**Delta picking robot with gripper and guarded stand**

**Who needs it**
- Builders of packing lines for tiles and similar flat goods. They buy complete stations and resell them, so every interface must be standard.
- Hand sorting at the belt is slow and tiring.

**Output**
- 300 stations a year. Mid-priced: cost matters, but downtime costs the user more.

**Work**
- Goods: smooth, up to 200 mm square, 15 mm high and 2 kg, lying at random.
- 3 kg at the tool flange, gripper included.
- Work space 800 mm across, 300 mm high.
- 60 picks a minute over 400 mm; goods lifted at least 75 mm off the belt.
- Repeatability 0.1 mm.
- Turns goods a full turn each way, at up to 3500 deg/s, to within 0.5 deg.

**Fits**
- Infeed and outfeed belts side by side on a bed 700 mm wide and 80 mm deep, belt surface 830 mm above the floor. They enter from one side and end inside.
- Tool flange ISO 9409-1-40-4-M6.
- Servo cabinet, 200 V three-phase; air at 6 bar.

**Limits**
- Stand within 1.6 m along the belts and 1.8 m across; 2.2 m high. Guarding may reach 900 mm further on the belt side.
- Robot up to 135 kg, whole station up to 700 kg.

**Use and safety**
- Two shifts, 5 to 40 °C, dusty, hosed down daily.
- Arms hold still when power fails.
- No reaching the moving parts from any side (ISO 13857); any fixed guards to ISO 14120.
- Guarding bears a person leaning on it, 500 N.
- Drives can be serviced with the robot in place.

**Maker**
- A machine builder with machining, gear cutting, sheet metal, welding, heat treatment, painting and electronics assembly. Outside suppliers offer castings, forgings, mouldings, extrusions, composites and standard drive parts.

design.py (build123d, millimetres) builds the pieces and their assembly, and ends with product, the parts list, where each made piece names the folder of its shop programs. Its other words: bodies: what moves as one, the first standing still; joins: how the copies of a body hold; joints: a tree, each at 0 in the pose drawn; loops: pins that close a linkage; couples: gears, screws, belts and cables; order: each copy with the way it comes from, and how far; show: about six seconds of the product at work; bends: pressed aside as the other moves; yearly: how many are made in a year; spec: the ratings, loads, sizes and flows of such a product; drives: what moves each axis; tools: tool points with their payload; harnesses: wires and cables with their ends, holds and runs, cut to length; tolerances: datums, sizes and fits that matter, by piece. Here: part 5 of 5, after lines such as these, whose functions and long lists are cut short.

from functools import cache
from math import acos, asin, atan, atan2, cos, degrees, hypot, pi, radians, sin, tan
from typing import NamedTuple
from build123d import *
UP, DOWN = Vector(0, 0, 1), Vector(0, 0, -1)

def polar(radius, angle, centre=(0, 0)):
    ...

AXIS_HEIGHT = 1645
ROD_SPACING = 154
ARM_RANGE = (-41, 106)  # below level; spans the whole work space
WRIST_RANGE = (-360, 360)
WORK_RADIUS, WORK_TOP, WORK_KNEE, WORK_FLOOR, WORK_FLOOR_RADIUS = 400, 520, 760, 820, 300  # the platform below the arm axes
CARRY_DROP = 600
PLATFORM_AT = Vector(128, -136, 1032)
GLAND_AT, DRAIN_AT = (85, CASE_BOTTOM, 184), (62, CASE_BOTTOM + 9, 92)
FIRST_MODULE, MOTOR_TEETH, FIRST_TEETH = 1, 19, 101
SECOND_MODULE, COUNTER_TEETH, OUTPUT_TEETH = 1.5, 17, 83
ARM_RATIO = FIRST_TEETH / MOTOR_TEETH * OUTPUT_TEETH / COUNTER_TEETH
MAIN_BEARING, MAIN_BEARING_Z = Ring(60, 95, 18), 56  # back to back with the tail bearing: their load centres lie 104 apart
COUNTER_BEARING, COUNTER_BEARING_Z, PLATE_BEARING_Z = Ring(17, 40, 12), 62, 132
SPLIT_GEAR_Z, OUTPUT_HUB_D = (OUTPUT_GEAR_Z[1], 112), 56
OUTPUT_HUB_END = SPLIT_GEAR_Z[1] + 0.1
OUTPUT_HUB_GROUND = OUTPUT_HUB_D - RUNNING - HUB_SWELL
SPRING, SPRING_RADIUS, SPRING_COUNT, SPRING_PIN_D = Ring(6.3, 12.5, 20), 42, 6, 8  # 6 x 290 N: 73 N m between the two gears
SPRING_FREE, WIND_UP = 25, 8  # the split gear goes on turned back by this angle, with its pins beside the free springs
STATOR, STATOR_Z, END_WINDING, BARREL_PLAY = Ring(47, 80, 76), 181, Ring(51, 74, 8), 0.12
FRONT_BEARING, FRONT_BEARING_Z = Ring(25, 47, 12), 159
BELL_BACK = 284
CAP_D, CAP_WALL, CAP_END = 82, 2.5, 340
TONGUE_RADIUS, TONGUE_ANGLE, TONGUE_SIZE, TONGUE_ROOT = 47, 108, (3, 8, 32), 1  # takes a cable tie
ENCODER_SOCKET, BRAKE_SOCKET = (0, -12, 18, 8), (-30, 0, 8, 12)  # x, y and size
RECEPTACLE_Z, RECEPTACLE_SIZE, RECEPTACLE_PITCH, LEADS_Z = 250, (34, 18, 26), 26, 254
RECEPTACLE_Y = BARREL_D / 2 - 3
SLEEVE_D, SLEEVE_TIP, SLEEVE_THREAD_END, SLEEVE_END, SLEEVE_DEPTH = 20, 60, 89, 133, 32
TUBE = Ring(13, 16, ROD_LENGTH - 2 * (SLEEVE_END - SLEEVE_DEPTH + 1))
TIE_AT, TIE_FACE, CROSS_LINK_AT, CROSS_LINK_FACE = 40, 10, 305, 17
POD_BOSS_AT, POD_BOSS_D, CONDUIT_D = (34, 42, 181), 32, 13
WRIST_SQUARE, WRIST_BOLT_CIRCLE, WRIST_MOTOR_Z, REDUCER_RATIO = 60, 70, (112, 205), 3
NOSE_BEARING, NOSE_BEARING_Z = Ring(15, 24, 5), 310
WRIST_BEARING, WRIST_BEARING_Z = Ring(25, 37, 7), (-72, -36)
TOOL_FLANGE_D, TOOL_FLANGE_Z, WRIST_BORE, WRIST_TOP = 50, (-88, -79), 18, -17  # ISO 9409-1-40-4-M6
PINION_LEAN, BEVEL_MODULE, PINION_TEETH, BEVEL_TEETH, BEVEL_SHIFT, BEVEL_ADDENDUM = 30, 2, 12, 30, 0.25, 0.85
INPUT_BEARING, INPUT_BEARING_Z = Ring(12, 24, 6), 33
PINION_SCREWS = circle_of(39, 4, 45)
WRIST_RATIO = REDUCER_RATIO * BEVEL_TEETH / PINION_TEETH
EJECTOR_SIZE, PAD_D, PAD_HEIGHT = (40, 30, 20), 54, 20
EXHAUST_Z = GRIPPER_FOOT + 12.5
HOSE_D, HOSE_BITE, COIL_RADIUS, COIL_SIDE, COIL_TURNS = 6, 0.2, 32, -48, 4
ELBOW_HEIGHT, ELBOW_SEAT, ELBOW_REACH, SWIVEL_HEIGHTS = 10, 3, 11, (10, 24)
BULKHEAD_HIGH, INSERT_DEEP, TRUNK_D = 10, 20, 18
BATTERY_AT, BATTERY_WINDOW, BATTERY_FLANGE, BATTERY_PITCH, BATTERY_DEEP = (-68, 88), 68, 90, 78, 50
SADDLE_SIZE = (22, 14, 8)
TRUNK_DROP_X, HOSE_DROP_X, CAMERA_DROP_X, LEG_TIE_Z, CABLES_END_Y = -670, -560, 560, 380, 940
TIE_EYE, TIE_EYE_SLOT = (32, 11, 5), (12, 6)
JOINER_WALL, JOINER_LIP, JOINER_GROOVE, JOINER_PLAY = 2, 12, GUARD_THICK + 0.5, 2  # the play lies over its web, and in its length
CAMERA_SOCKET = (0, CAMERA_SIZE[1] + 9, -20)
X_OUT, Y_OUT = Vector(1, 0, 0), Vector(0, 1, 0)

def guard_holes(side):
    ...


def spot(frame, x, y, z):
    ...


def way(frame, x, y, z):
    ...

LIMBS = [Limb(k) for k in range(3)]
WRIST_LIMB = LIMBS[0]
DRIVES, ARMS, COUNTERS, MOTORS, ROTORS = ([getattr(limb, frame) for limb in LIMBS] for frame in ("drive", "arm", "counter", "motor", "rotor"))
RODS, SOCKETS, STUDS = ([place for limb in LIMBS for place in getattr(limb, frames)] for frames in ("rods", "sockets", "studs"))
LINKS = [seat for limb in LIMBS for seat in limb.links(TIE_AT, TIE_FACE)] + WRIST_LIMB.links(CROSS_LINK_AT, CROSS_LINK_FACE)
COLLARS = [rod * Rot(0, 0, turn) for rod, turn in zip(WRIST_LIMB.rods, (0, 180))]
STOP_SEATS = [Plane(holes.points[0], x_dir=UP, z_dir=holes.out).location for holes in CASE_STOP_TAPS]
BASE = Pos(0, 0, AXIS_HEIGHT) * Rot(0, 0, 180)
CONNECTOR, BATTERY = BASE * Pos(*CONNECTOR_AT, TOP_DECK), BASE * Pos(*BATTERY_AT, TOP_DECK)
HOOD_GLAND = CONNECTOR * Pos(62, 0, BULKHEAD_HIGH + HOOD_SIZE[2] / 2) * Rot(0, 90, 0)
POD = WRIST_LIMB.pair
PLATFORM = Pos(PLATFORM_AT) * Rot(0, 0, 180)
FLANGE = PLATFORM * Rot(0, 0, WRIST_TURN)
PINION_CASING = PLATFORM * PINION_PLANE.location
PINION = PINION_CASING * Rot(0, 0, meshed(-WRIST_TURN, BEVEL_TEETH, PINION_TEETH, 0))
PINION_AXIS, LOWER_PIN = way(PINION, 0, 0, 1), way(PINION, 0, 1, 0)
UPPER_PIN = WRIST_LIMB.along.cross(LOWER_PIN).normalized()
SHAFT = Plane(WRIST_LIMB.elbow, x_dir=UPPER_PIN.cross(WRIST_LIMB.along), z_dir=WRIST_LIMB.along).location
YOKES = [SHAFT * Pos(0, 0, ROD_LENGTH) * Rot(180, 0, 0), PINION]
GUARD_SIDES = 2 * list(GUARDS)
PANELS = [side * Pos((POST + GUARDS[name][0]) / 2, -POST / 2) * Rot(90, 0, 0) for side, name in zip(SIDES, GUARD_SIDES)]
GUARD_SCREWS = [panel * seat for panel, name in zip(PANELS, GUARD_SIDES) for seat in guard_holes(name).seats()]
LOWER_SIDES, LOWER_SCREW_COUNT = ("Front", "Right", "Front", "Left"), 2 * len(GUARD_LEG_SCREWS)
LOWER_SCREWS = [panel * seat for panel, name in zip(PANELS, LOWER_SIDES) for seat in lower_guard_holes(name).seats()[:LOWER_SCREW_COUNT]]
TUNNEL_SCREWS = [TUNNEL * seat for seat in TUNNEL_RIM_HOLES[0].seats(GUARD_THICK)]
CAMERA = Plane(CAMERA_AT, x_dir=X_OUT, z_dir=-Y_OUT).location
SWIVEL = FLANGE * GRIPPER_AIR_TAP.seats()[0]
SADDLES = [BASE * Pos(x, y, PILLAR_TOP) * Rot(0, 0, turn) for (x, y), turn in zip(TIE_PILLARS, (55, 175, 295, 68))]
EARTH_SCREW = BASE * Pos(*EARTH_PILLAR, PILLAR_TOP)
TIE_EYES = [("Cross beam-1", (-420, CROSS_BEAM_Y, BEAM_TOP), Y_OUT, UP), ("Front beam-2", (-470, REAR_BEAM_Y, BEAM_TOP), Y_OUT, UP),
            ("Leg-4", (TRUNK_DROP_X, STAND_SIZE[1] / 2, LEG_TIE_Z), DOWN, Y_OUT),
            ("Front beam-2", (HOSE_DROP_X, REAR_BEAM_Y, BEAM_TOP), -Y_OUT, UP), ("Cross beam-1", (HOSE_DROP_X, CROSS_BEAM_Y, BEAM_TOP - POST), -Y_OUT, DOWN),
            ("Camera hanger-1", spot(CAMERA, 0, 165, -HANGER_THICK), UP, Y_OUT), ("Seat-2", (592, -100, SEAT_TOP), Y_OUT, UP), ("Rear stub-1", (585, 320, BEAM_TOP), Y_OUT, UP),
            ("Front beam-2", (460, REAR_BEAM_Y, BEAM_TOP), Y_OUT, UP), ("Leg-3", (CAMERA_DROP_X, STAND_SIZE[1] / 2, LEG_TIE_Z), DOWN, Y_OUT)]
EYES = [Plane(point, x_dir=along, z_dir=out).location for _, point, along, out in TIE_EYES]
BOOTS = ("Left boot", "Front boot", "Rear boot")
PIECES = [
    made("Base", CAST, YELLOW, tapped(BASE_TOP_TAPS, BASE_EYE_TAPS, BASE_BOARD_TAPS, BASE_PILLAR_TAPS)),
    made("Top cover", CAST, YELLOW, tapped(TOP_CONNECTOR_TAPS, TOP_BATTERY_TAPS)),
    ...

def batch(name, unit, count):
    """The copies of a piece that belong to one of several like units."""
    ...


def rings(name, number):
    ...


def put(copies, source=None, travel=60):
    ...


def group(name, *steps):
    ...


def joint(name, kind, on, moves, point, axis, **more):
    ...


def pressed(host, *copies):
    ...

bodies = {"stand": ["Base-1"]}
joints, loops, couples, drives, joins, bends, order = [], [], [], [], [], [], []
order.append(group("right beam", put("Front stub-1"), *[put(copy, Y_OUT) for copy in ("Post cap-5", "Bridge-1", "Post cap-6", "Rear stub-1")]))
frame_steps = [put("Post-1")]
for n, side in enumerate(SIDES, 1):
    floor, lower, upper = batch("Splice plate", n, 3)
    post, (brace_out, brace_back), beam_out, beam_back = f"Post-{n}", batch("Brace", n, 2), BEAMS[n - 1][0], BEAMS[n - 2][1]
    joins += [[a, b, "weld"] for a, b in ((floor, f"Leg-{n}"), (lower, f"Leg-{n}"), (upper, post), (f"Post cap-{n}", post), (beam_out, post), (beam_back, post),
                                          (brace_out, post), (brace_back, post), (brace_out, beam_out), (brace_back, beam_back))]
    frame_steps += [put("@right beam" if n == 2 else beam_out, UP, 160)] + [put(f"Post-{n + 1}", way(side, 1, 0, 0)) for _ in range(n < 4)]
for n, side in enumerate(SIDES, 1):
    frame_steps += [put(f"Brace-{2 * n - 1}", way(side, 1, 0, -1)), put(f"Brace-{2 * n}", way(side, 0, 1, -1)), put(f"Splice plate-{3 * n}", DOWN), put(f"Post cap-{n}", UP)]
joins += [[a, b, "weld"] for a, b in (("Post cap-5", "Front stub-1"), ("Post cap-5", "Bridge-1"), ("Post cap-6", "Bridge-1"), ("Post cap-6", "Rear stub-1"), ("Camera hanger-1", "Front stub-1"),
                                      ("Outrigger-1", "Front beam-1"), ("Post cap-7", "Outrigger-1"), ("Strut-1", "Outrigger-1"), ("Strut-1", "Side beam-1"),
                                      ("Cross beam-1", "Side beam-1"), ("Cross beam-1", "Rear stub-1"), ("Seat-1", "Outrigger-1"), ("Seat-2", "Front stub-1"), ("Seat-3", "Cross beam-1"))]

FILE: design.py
joins += [[f"Tie eye-{k}", host, "weld"] for k, (host, *_) in enumerate(TIE_EYES, 1)]
joins += pressed("Mounting plate-1", "Foot dowel-1") + pressed("Mounting plate-2", "Foot dowel-2")
order += [*frame_steps, put(["Outrigger-1", "Cross beam-1"], UP, 160), put("Strut-1", UP, 160), put("Post cap-7", Y_OUT), put(batch("Seat", 1, 3), UP), put("Camera hanger-1", -X_OUT),
          *[put(f"Tie eye-{k}", out) for k, (host, *_, out) in enumerate(TIE_EYES, 1) if not host.startswith("Leg")]]
for n in range(1, 5):
    eyes = [put(f"Tie eye-{k}", out) for k, (host, *_, out) in enumerate(TIE_EYES, 1) if host == f"Leg-{n}"]
    order += [group(f"leg {n}", put(f"Leg-{n}"), put(f"Splice plate-{3 * n - 2}", DOWN), put(f"Splice plate-{3 * n - 1}", UP), *eyes), put(f"@leg {n}", DOWN)]
order += [put(batch("Splice washer", 1, 16), UP), put(batch("Splice bolt", 1, 16), UP, 80), put(batch("Splice nut", 1, 16), DOWN)]

# Each drive is built on the bench with its arm, and then bolted under the base.
# The split gear is dropped on beside its free springs, wound up with a pin spanner and held by a setting screw, which comes out once the countershaft is in mesh.
# The output shaft goes in from outside, and stands on the press table while its gear is pressed on.
# The countershaft is pressed into its near bearing against an anvil that stands in the case's port, which is then capped.
# The press holds each diamond pin by its flats, with its lands square to the line to its round dowel.
# The split gear turns less than a tenth of a degree on the output gear, and counts as one body with it
head_steps = [put("Base-1")]
for n, limb in enumerate(LIMBS, 1):
    back, front, flat = limb.axis, -limb.axis, way(limb.motor, 0, 1, 0)
    case, plate, shaft, counter, spindle, flange = (f"{name}-{n}" for name in ("Gear case", "Bearing plate", "Output shaft", "Countershaft", "Motor shaft", "Motor flange"))
    near, far = 2 * n - 1, 2 * n
    plate_pins, base_pins = ([f"{name} dowel-{n}", diamond] for name, diamond in zip(("Plate", "Case"), batch("Diamond pin", n, 2)))
    pins, springs = batch("Gear pin", n, SPRING_COUNT), batch("Gear spring", n, SPRING_COUNT)
    bodies[f"arm {n}"] = [*[f"{name}-{n}" for name in ("Upper arm", "Output shaft", "Output key", "Output gear", "Split gear", "Output spacer", "Main bearing inner", "Tail bearing inner",
                                                       "Preload ring", "Bearing nut", "Arm dowel", "Clamp disc", "Core plug", "Hub cap")],
                          *batch("Arm screw", n, 6), *batch("Hub cap bolt", n, 6), *pins, *springs,
                          *batch("Ball stud", n, 4)[::2], *batch("Stud washer", n, 4)[::2], *batch(BOOTS[n - 1], 1, 4)[::2]]
    bodies[f"countershaft {n}"] = [counter, f"Counter key-{n}", f"First gear-{n}", f"Counter washer-{n}", *batch("Counter bearing inner", n, 2)]
    bodies[f"rotor {n}"] = [f"{name}-{n}" for name in ("Motor shaft", "Rotor", "Front bearing inner", "Rear bearing inner", "Brake disc", "Brake key", "Encoder disc", "Centre screw")]
    joints += [joint(f"J{n}", "hinge", "stand", f"arm {n}", spot(limb.drive, 0, 0, MAIN_BEARING_Z), back, range=[round(end - limb.angle, 1) for end in ARM_RANGE]),
               joint(f"J{n} countershaft", "hinge", "stand", f"countershaft {n}", spot(limb.counter, 0, 0, COUNTER_BEARING_Z), back),
               joint(f"J{n} rotor", "hinge", "stand", f"rotor {n}", spot(limb.motor, 0, 0, FRONT_BEARING_Z), back)]
    couples += [{"follows": f"J{n} countershaft", "drive": f"J{n}", "ratio": -OUTPUT_TEETH / COUNTER_TEETH, "between": [counter, f"Output gear-{n}"]},
                {"follows": f"J{n} rotor", "drive": f"J{n} countershaft", "ratio": -FIRST_TEETH / MOTOR_TEETH, "between": [spindle, f"First gear-{n}"]}]
    drives.append({"joint": f"J{n}", "by": [f"Stator-{n}", f"Rotor-{n}"], "rated": int(3.2 * ARM_RATIO * 0.95), "peak": 200, "speed": int(3000 * 6 / ARM_RATIO), "brake": True})
    joins += [*pressed(case, f"Output seal-{n}", f"Main bearing outer-{n}", f"Counter bearing outer-{near}", f"Port cap-{n}", *plate_pins, *base_pins),
              *pressed(plate, f"Tail bearing outer-{n}", f"End cap-{n}"), *pressed(f"Split gear-{n}", *pins),
              *pressed(shaft, f"Main bearing inner-{n}", f"Tail bearing inner-{n}", f"Output gear-{n}", f"Arm dowel-{n}"),
              *pressed(counter, f"First gear-{n}", *batch("Counter bearing inner", n, 2)),
              *pressed(spindle, f"Rotor-{n}", f"Front bearing inner-{n}", f"Rear bearing inner-{n}", f"Brake disc-{n}"),
              *pressed(flange, f"Motor seal-{n}", f"Front bearing outer-{n}"), *pressed(f"Motor barrel-{n}", f"Stator-{n}")]
    order += [
        group(f"split gear {n}", put(f"Split gear-{n}"), put(pins, front)),
        group(f"gear pair {n}", put(f"Output gear-{n}"), put(springs, back), {**put(f"@split gear {n}", back), "turn": {"at": limb.hub, "axis": back, "angle": WIND_UP}}),
        group(f"output {n}", put(shaft), put(rings("Main bearing", n), back, 110), put(f"Output key-{n}", way(limb.arm, 1, 0, 0))),
        group(f"plate {n}", put(plate), put(f"Counter wave washer-{n}", front)),
        group(f"counter {n}", put(counter), put(f"Counter key-{n}", way(limb.counter, 1, 0, 0)), put(f"First gear-{n}", back), put(f"Counter washer-{n}", back), put(rings("Counter bearing", far), back)),
        group(f"spindle {n}", put(spindle), put(f"Rotor-{n}", back, 150), put(rings("Front bearing", n), front, 80), put(rings("Rear bearing", n), back, 70), put(f"Brake key-{n}", way(limb.rotor, 1, 0, 0))),
        group(f"barrel {n}", put(f"Motor barrel-{n}"), put(f"Stator-{n}", back, 100), put(f"Motor receptacle-{n}", flat), put(batch("Receptacle screw", n, 2), flat)),
        group(f"bell {n}", put(f"End bell-{n}"), put(f"Wave washer-{n}", front)),
        group(f"motor {n}", put(flange), put(f"Motor seal-{n}", back), put(f"@spindle {n}", back, 80), put(f"@barrel {n}", back, 170), put(batch("Barrel screw", n, 4), front),
              put(f"@bell {n}", back, 70), put(batch("Bell screw", n, 4), back), put([f"Brake-{n}", f"Brake disc-{n}"], back), put(batch("Brake screw", n, 3), back),
              put([f"Encoder-{n}", f"Encoder disc-{n}"], back), put(f"Centre screw-{n}", back), put(batch("Encoder screw", n, 2), back),
              put(f"Encoder cap-{n}", back, 70), put(batch("Encoder cap screw", n, 4), back)),
        group(f"drive {n}", put(case), put(rings("Counter bearing", near), back, 160), put(f"@output {n}", front, 140), put(f"@gear pair {n}", back, 140), put(f"Output spacer-{n}", back, 100),
              put(f"@counter {n}", back, 160), put(plate_pins, back, 100), put(f"@plate {n}", back, 90), put(batch("Plate screw", n, 8), back, 100),
              put(f"Preload ring-{n}", back, 90), put(rings("Tail bearing", n), back, 90), put(f"Bearing nut-{n}", back, 70), put(f"End cap-{n}", back, 70),
              put(f"Motor O-ring-{n}", back, 80), put(f"@motor {n}", back, 110), put(batch("Motor screw", n, 4), back, 80),
              put(f"Output seal-{n}", front), put(f"Port cap-{n}", front),
              *[put(f"Stop {name}-{k}", way(limb.drive * seat, 0, 0, 1), 30) for k, seat in enumerate(STOP_SEATS, near) for name in ("pad", "screw")],
              put(f"Drain washer-{n}", DOWN), put(f"Drain plug-{n}", DOWN), put(f"Blanking plug-{n - 1}" if n > 1 else "Cable gland-1", DOWN),
              put(f"Inspection gasket-{n}", limb.outward), put(f"Inspection cover-{n}", limb.outward), put(batch("Inspection bolt", n, 4), limb.outward), put(base_pins, UP),
              put(f"Arm dowel-{n}", front), put(f"Upper arm-{n}", front), put(f"Clamp disc-{n}", front), put(batch("Arm screw", n, 6), front, 90), put(f"Hub cap-{n}", front),
              put(batch("Hub cap bolt", n, 6), front), put(f"Core plug-{n}", way(limb.arm, 1, 0, 0)))]
    head_steps += [put(f"@drive {n}", DOWN, 300), put(batch("Case screw", n, 4), UP, 130)]

# The head is wired and closed, gets its mounting plates, and is hoisted onto the stand's seats by three eye bolts.
head_steps += [put("Junction board-1", UP, 100), put(batch("Board screw", 1, 4), UP, 100), put(batch("Tie saddle", 1, 4), UP), put(batch("Saddle screw", 1, 4), UP),
               put("Earth washer-1", UP), put("Earth screw-1", UP)]
for n, limb in enumerate(LIMBS, 1):
    head_steps += [put(f"Cover gasket-{n}", limb.axis, 150), put(f"Drive cover-{n}", limb.axis, 150), put(batch("Cover bolt", n, 7), limb.axis, 230)]
order += [
    group("top cover", put("Top cover-1"), put("Base connector-1", UP), put(batch("Connector screw", 1, 4), UP), put("Battery box-1", UP), put(batch("Cell", 1, 4), UP), put("Battery lid-1", UP),
          put(batch("Battery screw", 1, 4), UP)),
    *[group(f"mounting plate {n}", put(f"Mounting plate-{n}"), put(f"Foot dowel-{n}", UP)) for n in (1, 2)],
    group("head", *head_steps, put("Top gasket-1", UP), put("@top cover", UP), put(batch("Top bolt", 1, 12), UP),
          put("@mounting plate 1", DOWN, 20), put("@mounting plate 2", DOWN, 20), put("Mounting plate-3", DOWN, 20), put(batch("Foot washer", 1, 6), UP), put(batch("Foot bolt", 1, 6), UP, 70)),
    put("@head", UP, 450), put(batch("Mounting bolt", 1, 12), UP, 80)]

# The pinion is pressed into its bearing against a tube that reaches the inner ring through the casing. The input bearing follows, under a sleeve that bears on both its rings.
# The universal joint goes on the pinion first, and is held straight while the casing's screws go in beside it.
# The wrist is built into the platform, packed with grease, and gets its shaft and motor on the bench. Only its hose keeps the swivel head from turning
bodies["platform"] = ["Platform-1", "Pinion casing-1", "Pinion shim-1", "Pinion seal-1", "Bearing cap-1", "Cap shim-1", "Cap O-ring-1", "Lower seal-1", "Upper seal-1", "Swivel head-1",
                      *batch("Casing screw", 1, 4), *batch("Bearing cap screw", 1, 6), "Input bearing outer-1", "Pinion bearing outer-1", *batch("Wrist bearing outer", 1, 2),
                      *batch("Ball stud", 1, 12)[1::2], *batch("Stud washer", 1, 12)[1::2], *[copy for name in BOOTS for copy in batch(name, 1, 4)[1::2]]]
bodies["flange"] = ["Wrist shaft-1", "Bevel gear-1", "Bevel key-1", "Wrist nut-1", *batch("Wrist spacer", 1, 2), *batch("Wrist bearing inner", 1, 2),
                    "Gripper plate-1", "Tool dowel-1", "Pad plate-1", "Ejector-1", "Suction pad-1", "Swivel-1", "Spiral hose-1", *batch("Hose elbow", 1, 2),
                    *batch("Tool screw", 1, 4), *batch("Gripper post", 1, 4), *batch("Post screw", 1, 8)]
bodies["pinion"] = ["Bevel pinion-1", "Seal sleeve-1", "Shaft key-2", "Yoke-2", "Yoke screw-2", "Input bearing inner-1", "Pinion bearing inner-1"]
bodies["joint cross"] = ["Joint cross-1"]
# The shaft floats 1 mm each way in the greased spline and in the nose bearing, which takes up the tolerances of the rods; they count as one body
bodies["drive shaft"] = ["Shaft tube-1", "Spline end-1", "Shaft end-1", "Shaft key-1", "Yoke-1", "Yoke screw-1", "Sliding sleeve-1", "Sleeve screw-1", "Reducer carrier-1", "Nose bearing inner-1"]
bodies["wrist motor"] = ["Wrist motor housing-1", "Wrist motor cover-1", "Wrist gasket-1", "Wrist gland-1", "Pivot block-1", "Wrist motor-1", "Reducer-1", "Nose bearing outer-1", "Nose circlip-1", "Nose seal-1",
                         *batch("Pivot screw", 5, 4), *batch("Wrist cover screw", 1, 4), *batch("Block screw", 1, 4), *batch("Wrist motor screw", 1, 4)]
bodies["wrist rotor"] = ["Wrist rotor-1", "Reducer sun-1"]
joins += [*pressed("Bearing cap-1", "Lower seal-1", "Wrist bearing outer-1"), *pressed("Platform-1", "Upper seal-1"),
          *pressed("Wrist shaft-1", *batch("Wrist bearing inner", 1, 2)), *pressed("Pinion casing-1", "Pinion seal-1", "Input bearing outer-1", "Pinion bearing outer-1"),
          *pressed("Bevel pinion-1", "Input bearing inner-1", "Pinion bearing inner-1"), *pressed("Pivot block-1", "Nose bearing outer-1", "Nose seal-1"), ["Nose circlip-1", "Pivot block-1", "snap"],
          ["Seal sleeve-1", "Bevel pinion-1", "glue"],  # retaining compound, which also seals it
          *pressed("Wrist rotor-1", "Reducer sun-1"),  # the reducer's own clamping hub grips the motor shaft
          ["Sliding sleeve-1", "Reducer carrier-1", "clamp"], ["Yoke-1", "Shaft end-1", "clamp"], ["Yoke-2", "Bevel pinion-1", "clamp"],
          ["Spline end-1", "Shaft tube-1", "weld"], ["Shaft end-1", "Shaft tube-1", "weld"]]  # TIG with 309L wire, between centres, and then straightened to 0.05
ALONG, NORMAL = WRIST_LIMB.along, WRIST_LIMB.normal
order += [
    group("bearing cap", put("Bearing cap-1"), put("Lower seal-1", UP), put(rings("Wrist bearing", 1), UP), put("Cap shim-1", UP), put("Cap O-ring-1", UP)),
    group("wrist shaft", put("Wrist shaft-1"), put("@bearing cap", UP, 80), put("Wrist spacer-1", UP), put("Bevel key-1", way(FLANGE, 1, 0, 0)), put("Bevel gear-1", UP), put("Wrist spacer-2", UP),
          put(rings("Wrist bearing", 2), UP), put("Wrist nut-1", UP)),
    group("pinion", put("Pinion casing-1"), put(rings("Pinion bearing", 1), PINION_AXIS), put("Bevel pinion-1", PINION_AXIS), put(rings("Input bearing", 1), -PINION_AXIS),
          put("Seal sleeve-1", -PINION_AXIS), put("Pinion seal-1", -PINION_AXIS), put("Shaft key-2", way(PINION, 1, 0, 0)), put("Pinion shim-1", PINION_AXIS),
          put(["Yoke-1", "Joint cross-1", "Yoke-2"], -PINION_AXIS), put("Yoke screw-2", way(YOKES[1], 0, 1, 0))),
    group("drive shaft", put("Shaft tube-1"), put("Spline end-1", -ALONG), put("Shaft end-1", ALONG), put("Shaft key-1", way(SHAFT, 1, 0, 0))),
    group("reducer", put(["Reducer-1", "Reducer sun-1", "Reducer carrier-1"]), put("Sliding sleeve-1", ALONG), put("Sleeve screw-1", way(SHAFT, 0, 1, 0)), put(["Wrist motor-1", "Wrist rotor-1"], -ALONG)),
    group("wrist motor", put("Wrist motor housing-1"), put("Pivot block-1", ALONG), put(batch("Block screw", 1, 4), -ALONG, 70), put(rings("Nose bearing", 1), ALONG), put("Nose circlip-1", ALONG),
          put("Nose seal-1", ALONG), put("@reducer", -ALONG, 80), put(batch("Wrist motor screw", 1, 4), -ALONG, 70), put("Wrist gasket-1", -ALONG, 130), put("Wrist motor cover-1", -ALONG, 130), put(batch("Wrist cover screw", 1, 4), -ALONG),
          put("Wrist gland-1", way(POD, 0, 1, 0))),
    group("wrist", put("Platform-1"), put("@wrist shaft", DOWN, 80), put(batch("Bearing cap screw", 1, 6), DOWN), put("Upper seal-1", UP), put("@pinion", -PINION_AXIS, 100),
          *[{"put": [f"Casing screw-{k}"], "path": [PINION_AXIS * -29, way(PINION_CASING, x / 2, -y, 0), PINION_AXIS * -10, way(PINION_CASING, x, 0, -28)]} for k, (x, y) in enumerate(PINION_SCREWS, 1)],
          put("@drive shaft", -ALONG, 30), put("Yoke screw-1", way(YOKES[0], 0, 1, 0), 24), put("@wrist motor", -ALONG)),
    put("@wrist", DOWN)]

# Two ball joints are bonded to each tube in a jig, which sets the length. With the boots pushed back, the studs are screwed into arm and platform by their flats.
for r in range(1, 7):
    n, limb, side = (r + 1) // 2, LIMBS[(r - 1) // 2], 1 if r % 2 else -1
    rod, tube = f"rod {r}", f"Rod tube-{r}"
    pivots = [f"Pivot screw-{4 * k - 2 - r % 2 + 2 * j}" for k in ([n, 4] if n == 1 else [n]) for j in (0, 1)]
    collar = [f"Rod collar-{r}"] if n == 1 else []
    collar_screw, plugs = [f"Collar screw-{r}"] * len(collar), batch("Grease plug", r, 2)
    bodies[rod] = [tube, f"Grease nipple-{r}", f"Elbow nipple-{r}", *plugs, *collar, *collar_screw, *pivots, *batch("Liner", r, 4),
                   *[c for name in ("Socket", "Socket cap", "Rod sleeve", "Lock nut") for c in batch(name, r, 2)]]
    joints.append(joint(f"elbow {r}", "ball", f"arm {n}", rod, STUDS[2 * r - 2].position, limb.axis))
    if r == 1:
        joints.append(joint("platform ball", "ball", rod, "platform", STUDS[1].position, limb.axis))
    else:
        loops.append({"between": [rod, "platform"], "type": "ball", "at": STUDS[2 * r - 1].position, "axis": limb.axis})
    joins += [[copy, tube, "glue"] for copy in batch("Rod sleeve", r, 2) + collar]
    joins += [[plug, f"Socket-{2 * r}", "glue"] for plug in plugs] + [[screw, host, "glue"] for screw, host in zip(collar_screw, collar)]  # thread sealant
    rod_steps = [put(tube), *[put(copy, -limb.along, 230) for copy in collar], *[put(copy, way(COLLARS[r - 1], 0, 1, 0)) for copy in collar_screw]]
    for b in (2 * r - 1, 2 * r):
        behind, beyond = way(SOCKETS[b - 1], 0, -1, 0), way(SOCKETS[b - 1], 0, 0, -1)
        upright = {"at": STUDS[b - 1].position, "axis": (limb.axis * side).cross(behind).normalized(), "angle": behind.get_angle(limb.axis * side)}
        boot = f"{BOOTS[n - 1]}-{b - 4 * (n - 1)}"
        bends.append([boot, f"Socket-{b}"])
        joins += [*pressed(f"Stud washer-{b}", boot), [f"Socket cap-{b}", f"Socket-{b}", "glue"]]  # the cap is set to no play, and releasable thread locker keeps it there
        order.append(group(f"sleeve {b}", put(f"Rod sleeve-{b}"), put(f"Lock nut-{b}", beyond)))
        order.append(group(f"ball joint {b}", put(f"Socket-{b}"), put(f"Liner-{2 * b - 1}", behind), {**put(f"Ball stud-{b}", behind, 70), "turn": upright},
                           put(f"Liner-{2 * b}", behind), put(f"Socket cap-{b}", behind), put(f"Stud washer-{b}", limb.axis * -side), put(boot, limb.axis * -side), put(f"@sleeve {b}", -beyond)))
        rod_steps.append(put(f"@ball joint {b}", beyond))
    order += [group(rod, *rod_steps, put(f"Grease nipple-{r}", limb.normal * -side), put(plugs[0], limb.normal * side), put([plugs[1], f"Elbow nipple-{r}"], behind)), put(f"@{rod}", limb.axis * side, 16)]

# Link plates: two tie each pair of rods below the elbow, and two carry the wrist motor, whose stay pivots in the ties above it.
for k, seat in enumerate(LINKS, 1):
    pair, out = (k + 1) // 2 if k <= 6 else 1, way(seat, 0, 0, 1)
    numbers = [2 * k - 1, 2 * k] + {7: [17], 8: [18], 1: [19], 2: [20]}.get(k, [])
    bushes = [f"Pivot bush-{j}" for j in numbers]
    bodies[f"link {k}"] = [f"Link plate-{k}", *bushes]
    joints.append(joint(f"link {k}", "hinge", f"rod {2 * pair - 1}", f"link {k}", spot(seat, 0, ROD_SPACING / 2, 3), out))
    loops.append({"between": [f"link {k}", f"rod {2 * pair}"], "at": spot(seat, 0, -ROD_SPACING / 2, 3), "axis": out})
    joins += pressed(f"Link plate-{k}", *bushes)
    order += [group(f"link {k}", put(f"Link plate-{k}"), put(bushes, -out)), {"put": [f"@link {k}"], "path": [out * 20, way(seat, 0, 195, 0)]}, put([f"Pivot screw-{j}" for j in numbers], out, 18)]

joints += [joint("motor pivot", "hinge", "link 7", "wrist motor", spot(LINKS[6], 0, 0, 3), NORMAL),
           joint("J4 rotor", "hinge", "wrist motor", "wrist rotor", spot(POD, 0, 0, WRIST_MOTOR_Z[1]), ALONG),
           joint("J4", "hinge", "platform", "flange", spot(PLATFORM, 0, 0, WRIST_BEARING_Z[1]), UP, range=WRIST_RANGE),
           joint("J4 pinion", "hinge", "platform", "pinion", spot(PINION, 0, 0, INPUT_BEARING_Z), PINION_AXIS),
           joint("lower pin", "hinge", "pinion", "joint cross", WRIST_LIMB.foot, LOWER_PIN),
           joint("upper pin", "hinge", "joint cross", "drive shaft", WRIST_LIMB.foot, UPPER_PIN)]
loops += [*[{"between": ["wrist motor", f"link {k}"], "at": spot(LINKS[k - 1], 0, 0, 3), "axis": NORMAL} for k in (8, 1, 2)],
          {"between": ["drive shaft", "wrist motor"], "at": spot(POD, 0, 0, NOSE_BEARING_Z), "axis": ALONG}]
# The controller takes out the ripple of the universal joint, for which the motor needs 5630 rpm at full speed and 39 degrees of bend; the ratio is its mean
couples += [{"follows": "J4 pinion", "drive": "J4", "ratio": BEVEL_TEETH / PINION_TEETH, "between": ["Bevel pinion-1", "Bevel gear-1"]},
            {"follows": "J4 rotor", "drive": "J4 pinion", "ratio": REDUCER_RATIO, "between": ["Reducer sun-1", "Reducer carrier-1"], "unit": True}]
drives.append({"joint": "J4", "by": ["Wrist motor-1", "Wrist rotor-1"], "rated": round(1.27 * WRIST_RATIO * 0.89, 1), "peak": 15, "speed": 3500})

# Gripper, camera, robot cable and guard
joins += pressed("Gripper plate-1", "Tool dowel-1") + pressed("Spiral hose-1", *batch("Hose elbow", 1, 2))  # the collets of the push-in elbows hold the hose
order += [
    group("gripper plate", put("Gripper plate-1"), put("Tool dowel-1", UP), put(["Swivel-1", "Swivel head-1"], UP), put("Hose elbow-1", DOWN),
          put(batch("Gripper post", 1, 4), DOWN), put(batch("Post screw", 2, 4), UP)),
    put("@gripper plate", DOWN), put(batch("Tool screw", 1, 4), DOWN, 100),
    group("pad", put("Pad plate-1"), put("Ejector-1", UP), put("Suction pad-1", DOWN), put("Hose elbow-2", UP)), put("@pad", DOWN), put(batch("Post screw", 1, 4), DOWN),
    group("camera", put("Camera plate-1"), put("Camera-1", Y_OUT), put("Lens-1", DOWN), put(batch("Camera screw", 1, 2), -Y_OUT)), put("@camera", DOWN), put(batch("Hanger screw", 1, 2), -Y_OUT),
    {"put": ["Spiral hose-1"], "in_place": "threaded"},
    put(["Connector hood-1", "Hood gland-1"], UP), put("Locking lever-1", way(CONNECTOR, 1, 0, 0)), {"put": ["Locking lever-2"], "path": [way(CONNECTOR, -12, 0, 0), UP * 60]}]
joins += [[lever, host, "snap"] for lever in batch("Locking lever", 1, 2) for host in ("Base connector-1", "Connector hood-1")]


def guard_screws(panel, numbers):
    return [put([f"Guard {name}-{k}" for k in numbers], way(panel, 0, 0, 1), 20) for name in ("washer", "screw")]


# The tunnel is built on the right lower guard, and stands on its own legs. The lower guards go on first, then the joiners, and the upper guards are let down into these.
order.append(group("tunnel", put("Tunnel half-1"), put(batch("Tunnel leg", 2, 2), X_OUT), put(batch("Sheet screw", 1, 4), -X_OUT), put(batch("Tunnel nut", 2, 4), X_OUT),
                   put("Tunnel half-2", UP), put(batch("Sheet screw", 1, 10)[4:], UP), put(batch("Tunnel nut", 1, 14)[8:], DOWN),
                   put("Right lower guard-1", DOWN, 180), put(batch("Guard washer", 1, len(GUARD_SCREWS + LOWER_SCREWS + TUNNEL_SCREWS))[-4:], X_OUT), put(batch("Tunnel screw", 1, 4), X_OUT),
                   put(batch("Tunnel leg", 1, 2), -X_OUT), put(batch("Tunnel nut", 1, 4), -X_OUT)))
first = len(GUARD_SCREWS) + 1
for n, (panel, name) in enumerate(zip(PANELS, LOWER_SIDES), 1):
    number = LOWER_SIDES[:n].count(name)
    guard, joiners = f"{name} lower guard-{number}", batch(f"{name} joiner", number, 2 if name == "Right" else 1)
    joins += [[joiner, guard, "rests"] for joiner in joiners]
    order += [put("@tunnel" if name == "Right" else guard, way(panel, 0, 0, 1), 80), *guard_screws(panel, range(first, first := first + LOWER_SCREW_COUNT)), put(joiners, UP, 20)]
first = 1
for n, (panel, name) in enumerate(zip(PANELS, GUARD_SIDES), 1):
    order += [{"put": [f"{name} guard-{(n + 1) // 2}"], "path": [UP * JOINER_LIP, way(panel, 0, 0, 20)]}, *guard_screws(panel, range(first, first := first + len(guard_holes(name).points)))]


# Wiring. The controller stands in a cabinet of its own; the motors, brakes and encoders are fed from it through the base connector.
#   200 V three-phase, servo amplifier: J1 to J3 6 A each (limited to 15 A), harnesses Tail, Drive and Winding 1 to 3; J4 2.5 A (limited to 4.5 A), harnesses Tail 4 and Wrist
#   24 V 1.5 A, brake output: harness Brakes, junction board, harnesses Drive 1 to 3, three spring-applied brakes
#   5 V 0.8 A and four RS-485 pairs, axis card: harness Signals, junction board, harnesses Drive 1 to 3 and Wrist, four encoders
#   6 V 1 mA, four LR14 cells: harness Battery, fuse and diode on the junction board, the encoders' turn counters
#   12 V 0.25 A and video, vision port: harness Camera. Air at 6 bar, the cell's valve: Air hose, swivel, spiral hose, ejector
#   Earth: base connector to the base's own screw, and to each motor. The cabinet fuses every rail that it feeds.
#   Screens: a drain wire from each encoder's case to the junction board, which earths it through its screws and passes it on through harness Signals
#   Every lead of the top cover has a plug, and is long enough to be plugged with the cover propped 200 above the base.
#   The cabinet's two-channel stop circuit opens the amplifier's contactors and the brake output, so that the brakes close.
def end(on, by, frame, point, out, row=(1, 0, 0), **more):
    return {"on": on, "by": by, "at": spot(frame, *point), "out": way(frame, *out), "row": way(frame, *row), **more}


def contacts(x, y):
    """A row of contacts under the base connector's insert."""
    return end("Base connector-1", "spring", CONNECTOR, (x, y, -INSERT_DEEP), (0, 0, -1), pitch=4)


def header(number):
    return {"board": "Junction board-1", "ref": f"J{number}"}


def tie(on, frame, point, along=(1, 0, 0)):
    return {"tie": on, "at": spot(frame, *point), "along": way(frame, *along)}


def saddle(number, d):
    return tie(f"Tie saddle-{number}", SADDLES[number - 1], (-SADDLE_SIZE[0] / 2, 0, SADDLE_SIZE[2] + d / 2))


def eye(number, d):
    return tie(f"Tie eye-{number}", EYES[number - 1], (0, 0, TIE_EYE[1] + d / 2))


def inline(axis, mate, side):
    """One half of the plug pair at which a motor's wires part from the top cover; side 1 is the cover's."""
    point, angle = INLINE_PLUGS[axis - 1]
    return {"by": "Mega-Fit 2x2" if axis < 4 else "Mini-Fit 2x2", "mates": f"{mate}.plug", "keyed": f"key code {axis}", "at": spot(BASE, *point), "out": way(BASE, *polar(side, angle), 0), "row": UP}


def on_floor(x, d):
    """Where a cable leaves the stand for the cabinet."""
    return {"by": "open", "at": (x, CABLES_END_Y, d / 2 + 1), "out": -Y_OUT}


def past(frame, *points):
    return [spot(frame, *p) for p in points]


PHASES = {"U": "red", "V": "white", "W": "black"}
INLINE_PLUGS = [((95, 5, 228), -80), ((-45, -15, 232), -30), ((-20, -100, 228), 160), ((-10, 45, 236), -100)]


def motor_wires(axis, size, amps, start="plug", to="motor"):
    cores = [*[(f"{phase}{axis}", colour, amps) for phase, colour in PHASES.items()], ("PE", "green-yellow", 0)]
    return [[net, f"{start}.{pin}", f"{to}.{pin}", f"{size} 600 V {colour}", load] for pin, (net, colour, load) in enumerate(cores, 1)]


def encoder_cable(axis):
    cores = (("+5V", "red", 0.2), ("GND", "black", 0.2), (f"SD{axis}_A", "blue", 0.02), (f"SD{axis}_B", "white", 0.02), ("VBAT", "orange", 0.001), ("GND", "grey", 0.001), ("SCREEN", "green", 0))
    return {"kind": "6x0.14 screened twisted-pair robot cable", "d": 5, "from": "data", "to": "encoder",
            "cores": [[net, str(pin), str(pin), colour, amps] for pin, (net, colour, amps) in enumerate(cores, 1)]}


harnesses = []
for n, limb in enumerate(LIMBS, 1):
    harnesses.append({
        "name": f"Drive {n}", "after": "Earth screw-1",
        "ends": {"plug": inline(n, f"Tail {n}", -1), "data": header(n), "release": header(n + 4),
                 "motor": end(f"Motor receptacle-{n}", "Mega-Fit 2x2", limb.motor, (0, RECEPTACLE_Y + 11, RECEPTACLE_Z - RECEPTACLE_SIZE[2] / 2), (0, 0, -1)),
                 "encoder": end(f"Encoder-{n}", "Micro-Fit 2x4", limb.motor, (*ENCODER_SOCKET[:2], CAP_END + 1), (0, 0, 1)),
                 "brake": end(f"Brake-{n}", "Micro-Fit 2", limb.motor, (*BRAKE_SOCKET[:2], CAP_END + 1), (0, 0, 1))},
        "holds": {"saddle": saddle(n, 11), "fork": {"at": spot(limb.drive, 48, 128, 164), "along": UP},
                  "bridge": tie(f"Motor receptacle-{n}", limb.motor, (0, RECEPTACLE_Y + RECEPTACLE_SIZE[1] + 7.5, RECEPTACLE_Z), (0, 0, 1)),
                  "cap": tie(f"Encoder cap-{n}", limb.motor, (*polar(TONGUE_RADIUS + 7, TONGUE_ANGLE), BELL_BACK + TONGUE_SIZE[2] - 8), (0, 0, 1))},
        "runs": [{"via": ["plug", (85, 60, 65)[n - 1], "saddle"], "cover": "ties"}, ["data", (95, 105, 95)[n - 1], "saddle"], ["release", 90, "saddle"],
                 {"via": ["saddle", 135, "fork"], "cover": "braid"}, ["fork", 90, "motor"], ["fork", 110, "bridge"],
                 ["bridge", 68, "cap"], ["cap", 170, *past(limb.motor, (-8, 20, 391)), "encoder"], ["cap", 125, *past(limb.motor, (-26, 22, 376)), "brake"]],
        "wires": [*motor_wires(n, "AWG16", 6), ["+24V", "release.1", "brake.1", "AWG22 brown", 0.5], ["BRAKE_0V", "release.2", "brake.2", "AWG22 blue", 0.5]],
        "cables": [encoder_cable(n)]})
    harnesses.append({
        "name": f"Winding {n}", "after": f"Motor receptacle-{n}",
        "ends": {"pins": end(f"Motor receptacle-{n}", "solder", limb.motor, (0, RECEPTACLE_Y + RECEPTACLE_SIZE[1] - 3, LEADS_Z), (0, -1, 0), pitch=3),
                 "stator": end(f"Stator-{n}", "lead", limb.motor, (0, END_WINDING.outside / 2, LEADS_Z), (0, 1, 0), pitch=3)},
        "runs": [["pins", 25, "stator"]],
        "wires": [[f"{phase}{n}", f"pins.{pin}", f"stator.{pin}", f"AWG16 PTFE {colour}", 6] for pin, (phase, colour) in enumerate(PHASES.items(), 1)]})
TAILS = [((30, -8), 305, [(150, 40, 232), (150, -60, 235), (115, -75, 230)]), ((-10, 8), 300, [(60, 60, 242), (75, -40, 245), (20, -65, 238)]),
         ((10, 8), 355, [(70, 30, 255), (-40, -45, 255), (-85, -60, 240)]), ((-30, 8), 280, [(30, 60, 240), (35, -25, 255), (-5, -40, 250)])]  # contacts, length and way
for n, (place, length, points) in enumerate(TAILS, 1):
    harnesses.append({
        "name": f"Tail {n}", "after": "Earth screw-1",
        "ends": {"insert": contacts(*place), "plug": inline(n, f"Drive {n}" if n < 4 else "Wrist", 1)},
        "runs": [{"via": ["insert", length, *past(BASE, *points), "plug"], "cover": "ties"}],
        "wires": motor_wires(n, *(("AWG16", 6) if n < 4 else ("AWG22 flex", 2.5)), "insert", "plug")})
SIGNALS = [("+5V", "red", 0.8), *[(f"SD{n}_A", "violet", 0.02) for n in range(1, 5)], ("SCREEN", "green", 0), ("GND", "black", 0.8), *[(f"SD{n}_B", "white", 0.02) for n in range(1, 5)]]
HOSE_ROD = WRIST_LIMB.rods[1]

harnesses += [
    {"name": "Wrist", "after": "Earth screw-1",
     "ends": {"plug": inline(4, "Tail 4", -1), "data": header(4),
              "motor": end("Wrist motor-1", "Mini-Fit 2x2", POD, (38, 10, WRIST_MOTOR_Z[0] + 18), (0, 0, 1), (0, 1, 0), fitted_in_place=True),
              "encoder": end("Wrist motor-1", "Micro-Fit 2x4", POD, (38, -10, WRIST_MOTOR_Z[0] + 18), (0, 0, 1), (0, 1, 0), fitted_in_place=True)},
     "holds": {"saddle": saddle(4, 9), "gland": {"by": "Cable gland-1", "at": spot(DRIVES[0], *GLAND_AT) + DOWN * 10, "along": DOWN},
               "clamp": {"by": "Wrist gland-1", "at": spot(POD, *POD_BOSS_AT), "along": way(POD, 0, 1, 0), "after": "Wrist gland-1"}},
     "runs": [{"via": ["plug", 70, "saddle"], "cover": "ties"}, ["data", 125, "saddle"],
              {"via": ["saddle", 405, *past(DRIVES[0], (90, 135, 162), (112, 70, 184), (112, 10, 190), (88, -70, 184)), "gland"], "cover": "braid"},
              {"via": ["gland", 585, (-42, -186, 1400), (-88, -188, 1286), (-195, -180, 1286), (-262, -160, 1385), "clamp"], "cover": "white conduit 10"},
              ["clamp", 60, "motor"], ["clamp", 75, "encoder"]],
     "wires": motor_wires(4, "AWG22 flex", 2.5), "cables": [encoder_cable(4)]},
    {"name": "Signals", "after": "Earth screw-1",
     "ends": {"insert": end("Base connector-1", "Micro-Fit 2x6", CONNECTOR, (0, -8, -INSERT_DEEP), (0, 0, -1)), "board": header(8)},  # the insert has a 12-pole crimp module
     "runs": [["insert", 340, *past(BASE, (110, 50, 208), (135, -20, 208), (90, -60, 212), (45, -20, 222)), "board"]],
     "cables": [{"kind": "10x0.14 screened twisted-pair cable", "d": 5.9, "from": "insert", "to": "board",
                 "cores": [[net, str(pin), str(pin), colour, amps] for pin, (net, colour, amps) in enumerate(SIGNALS, 1)]}]},
    {"name": "Brakes", "after": "Earth screw-1",
     "ends": {"insert": contacts(-30, -8), "board": header(10)},
     "runs": [{"via": ["insert", 300, *past(BASE, (20, 50, 215), (-30, -20, 205), (10, -50, 205)), "board"], "cover": "twisted"}],
     "wires": [["+24V", "insert.1", "board.1", "AWG20 brown", 1.5], ["BRAKE_0V", "insert.2", "board.2", "AWG20 blue", 1.5]]},
    {"name": "Battery", "after": "Earth screw-1",
     "ends": {"box": end("Battery box-1", "spade 2.8", BATTERY, (0, -20, -BATTERY_DEEP), (0, 0, -1), pitch=12), "board": header(9)},
     "runs": [{"via": ["box", 280, *past(BASE, (-110, 70, 200), (-110, 130, 195), (-50, 110, 195)), "board"], "cover": "twisted"}],
     "wires": [["CELLS", "box.1", "board.1", "AWG24 red", 0.001], ["GND", "box.2", "board.2", "AWG24 black", 0.001]]},
    {"name": "Earth", "after": "Earth screw-1",
     "ends": {"insert": contacts(34, 8), "stud": end("Earth screw-1", "ring M4", EARTH_SCREW, (0, 0, 0), (0, 1, 0), (0, 0, 1))},
     "runs": [["insert", 310, *past(BASE, (150, 120, 220), (185, 70, 205), (140, 70, 198)), "stud"]], "wires": [["PE", "insert.1", "stud.1", "2.5 mm2 green-yellow"]]},
    {"name": "Robot cable",
     "ends": {"hood": end("Base connector-1", "heavy-duty", HOOD_GLAND, (0, 0, 20), (0, 0, 1), drawn="Hood gland-1"), "cabinet": on_floor(TRUNK_DROP_X, TRUNK_D)},
     "holds": {"cross": eye(1, TRUNK_D), "top": eye(2, TRUNK_D + 2), "leg": eye(3, TRUNK_D + 2)},
     "runs": [["hood", 765, (-280, 0, 1935), (-380, 320, 1885), "cross", 192, "top"],
              {"via": ["top", 1540, (-490, 845, 1720), (-530, 830, 1450), (-605, 835, 950), (-645, 835, 700), "leg", 455, "cabinet"], "cover": "braid"}],
     "cables": [{"kind": "hybrid servo cable, power, brake and encoder cores", "d": TRUNK_D, "from": "hood", "to": "cabinet", "amps": 6}]},
    {"name": "Camera",
     "ends": {"camera": end("Camera-1", "M12 8", CAMERA, CAMERA_SOCKET, (0, 1, 0)), "cabinet": on_floor(CAMERA_DROP_X, 6)},
     "holds": {"hanger": eye(6, 6), "front": eye(7, 6), "back": eye(8, 6), "beam": eye(9, 6), "leg": eye(10, 6)},
     "runs": [["camera", 77, "hanger", 465, (430, -300, 1790), (540, -280, 1825), "front", 425, "back", 425, "beam", 1520, (480, 825, 1700), (560, 825, 800), "leg", 465, "cabinet"]],
     "cables": [{"kind": "camera cable", "d": 6, "from": "camera", "to": "cabinet", "amps": 0.25}]},
    {"name": "Air hose",
     "ends": {"valve": on_floor(HOSE_DROP_X, HOSE_D), "swivel": end("Swivel head-1", "fitting", SWIVEL, (0, 0, SWIVEL_HEIGHTS[1]), (0, 0, 1))},
     "holds": {"top": eye(4, HOSE_D), "beam": eye(5, HOSE_D), "elbow": tie("Rod sleeve-3", HOSE_ROD, (0, -(SLEEVE_D + HOSE_D) / 2, 115), (0, 0, 1)),
               "high": tie("Rod tube-2", HOSE_ROD, (0, -(TUBE.outside + HOSE_D) / 2, 235), (0, 0, 1)), "middle": tie("Rod tube-2", HOSE_ROD, (-(TUBE.outside + HOSE_D) / 2, 0, 440), (0, 0, 1)),
               "low": tie("Rod sleeve-4", HOSE_ROD, (0, (SLEEVE_D + HOSE_D) / 2, 580), (0.75, 0, 0.66))},
     "runs": [["valve", 1990, (HOSE_DROP_X, 830, 150), (-530, 830, 650), (-475, 800, 1150), (-480, 795, 1500), (-555, 800, 1750), "top",
               305, *[(HOSE_DROP_X, y, z) for y, z in ((655, 1797), (625, 1765), (620, 1680), (590, 1644))], "beam", 820, (-575, 380, 1635), (-555, 180, 1630), (-490, 115, 1600), "elbow", 121, "high",
               215, *past(HOSE_ROD, (0, -16, CROSS_LINK_AT)), "middle", 155, *past(HOSE_ROD, (-22, 8, 530)), "low",
               370, *past(Pos(PLATFORM_AT), (-83, 65, 85), (-33, 36, 115), (12, 11, 103), (22, 1, 58), (6, 0, 10)), "swivel"]],
     "cables": [{"kind": "black PU hose 6x4", "d": HOSE_D, "from": "valve", "to": "swivel"}]}]


def reach(x, y, drop, turn, seconds):
    """A move that takes the platform to x, y, so far below the arm axes, with the flange turned."""
    move = {f"J{n}": round(limb.angle_for(Vector(x, y, AXIS_HEIGHT - drop)) - limb.angle, 1) for n, limb in enumerate(LIMBS, 1)}
    return {"move": {**move, "J4": turn}, "seconds": seconds}


product = {
    "name": "Four-axis delta picking robot with suction gripper and stand",
    "yearly": 300,
    "pieces": {name: piece for entry in PIECES for name, piece in entry.items()},
    "bodies": bodies, "joins": joins, "bends": bends, "joints": joints, "loops": loops, "couples": couples, "drives": drives, "order": order, "harnesses": harnesses,
    # The two ground lengths that leave the split gear its end play
    "tolerances": {name: {"datums": [(OUTPUT_HUB_D / 2 + 2, 0, SPLIT_GEAR_Z[0]), (d / 2, 0, sum(SPLIT_GEAR_Z) / 2)], "features": [{"at": point, "place": 0.02}]}
                   for name, d, point in (("Output gear", OUTPUT_HUB_GROUND, (2 - OUTPUT_HUB_D / 2, 0, OUTPUT_HUB_END)), ("Split gear", OUTPUT_HUB_D, (OUTPUT_HUB_D / 2 + 2, 0, SPLIT_GEAR_Z[1])))},
    "tools": [{"on": "Wrist shaft-1", "at": spot(FLANGE, 0, 0, TOOL_FLANGE_Z[0]), "payload_kg": 3}],
    "show": [reach(128, -136, WORK_KNEE, 0, 0.5), reach(128, -136, CARRY_DROP, 0, 0.4),
             reach(-WORK_RADIUS, 0, CARRY_DROP, 200, 0.9), reach(-WORK_RADIUS, 0, WORK_KNEE, 200, 0.5), reach(-WORK_RADIUS, 0, WORK_TOP, 200, 0.5),
             reach(WORK_FLOOR_RADIUS, 0, CARRY_DROP, -180, 1), reach(WORK_FLOOR_RADIUS, 0, WORK_FLOOR, -180, 0.5), reach(WORK_FLOOR_RADIUS, 0, CARRY_DROP, -180, 0.5),
             reach(0, -WORK_RADIUS, CARRY_DROP, 90, 0.9), reach(0, -WORK_RADIUS, WORK_KNEE, 90, 0.5),
             {"move": {"J1": 0, "J2": 0, "J3": 0, "J4": 0}, "seconds": 0.7}],
    "spec": {"grams": 120000 + 400 + 400000,  # the robot, and estimates for gripper and stand
             "mates": [["Wrist shaft-1", "PCD 40"]],
             "flows": [{"of": "air", "bar": 6, "in": spot(SWIVEL, 0, 0, SWIVEL_HEIGHTS[1] - 2), "out": spot(FLANGE, EJECTOR_SIZE[0] + 2, 0, EXHAUST_Z), "bore": 1}]},
}
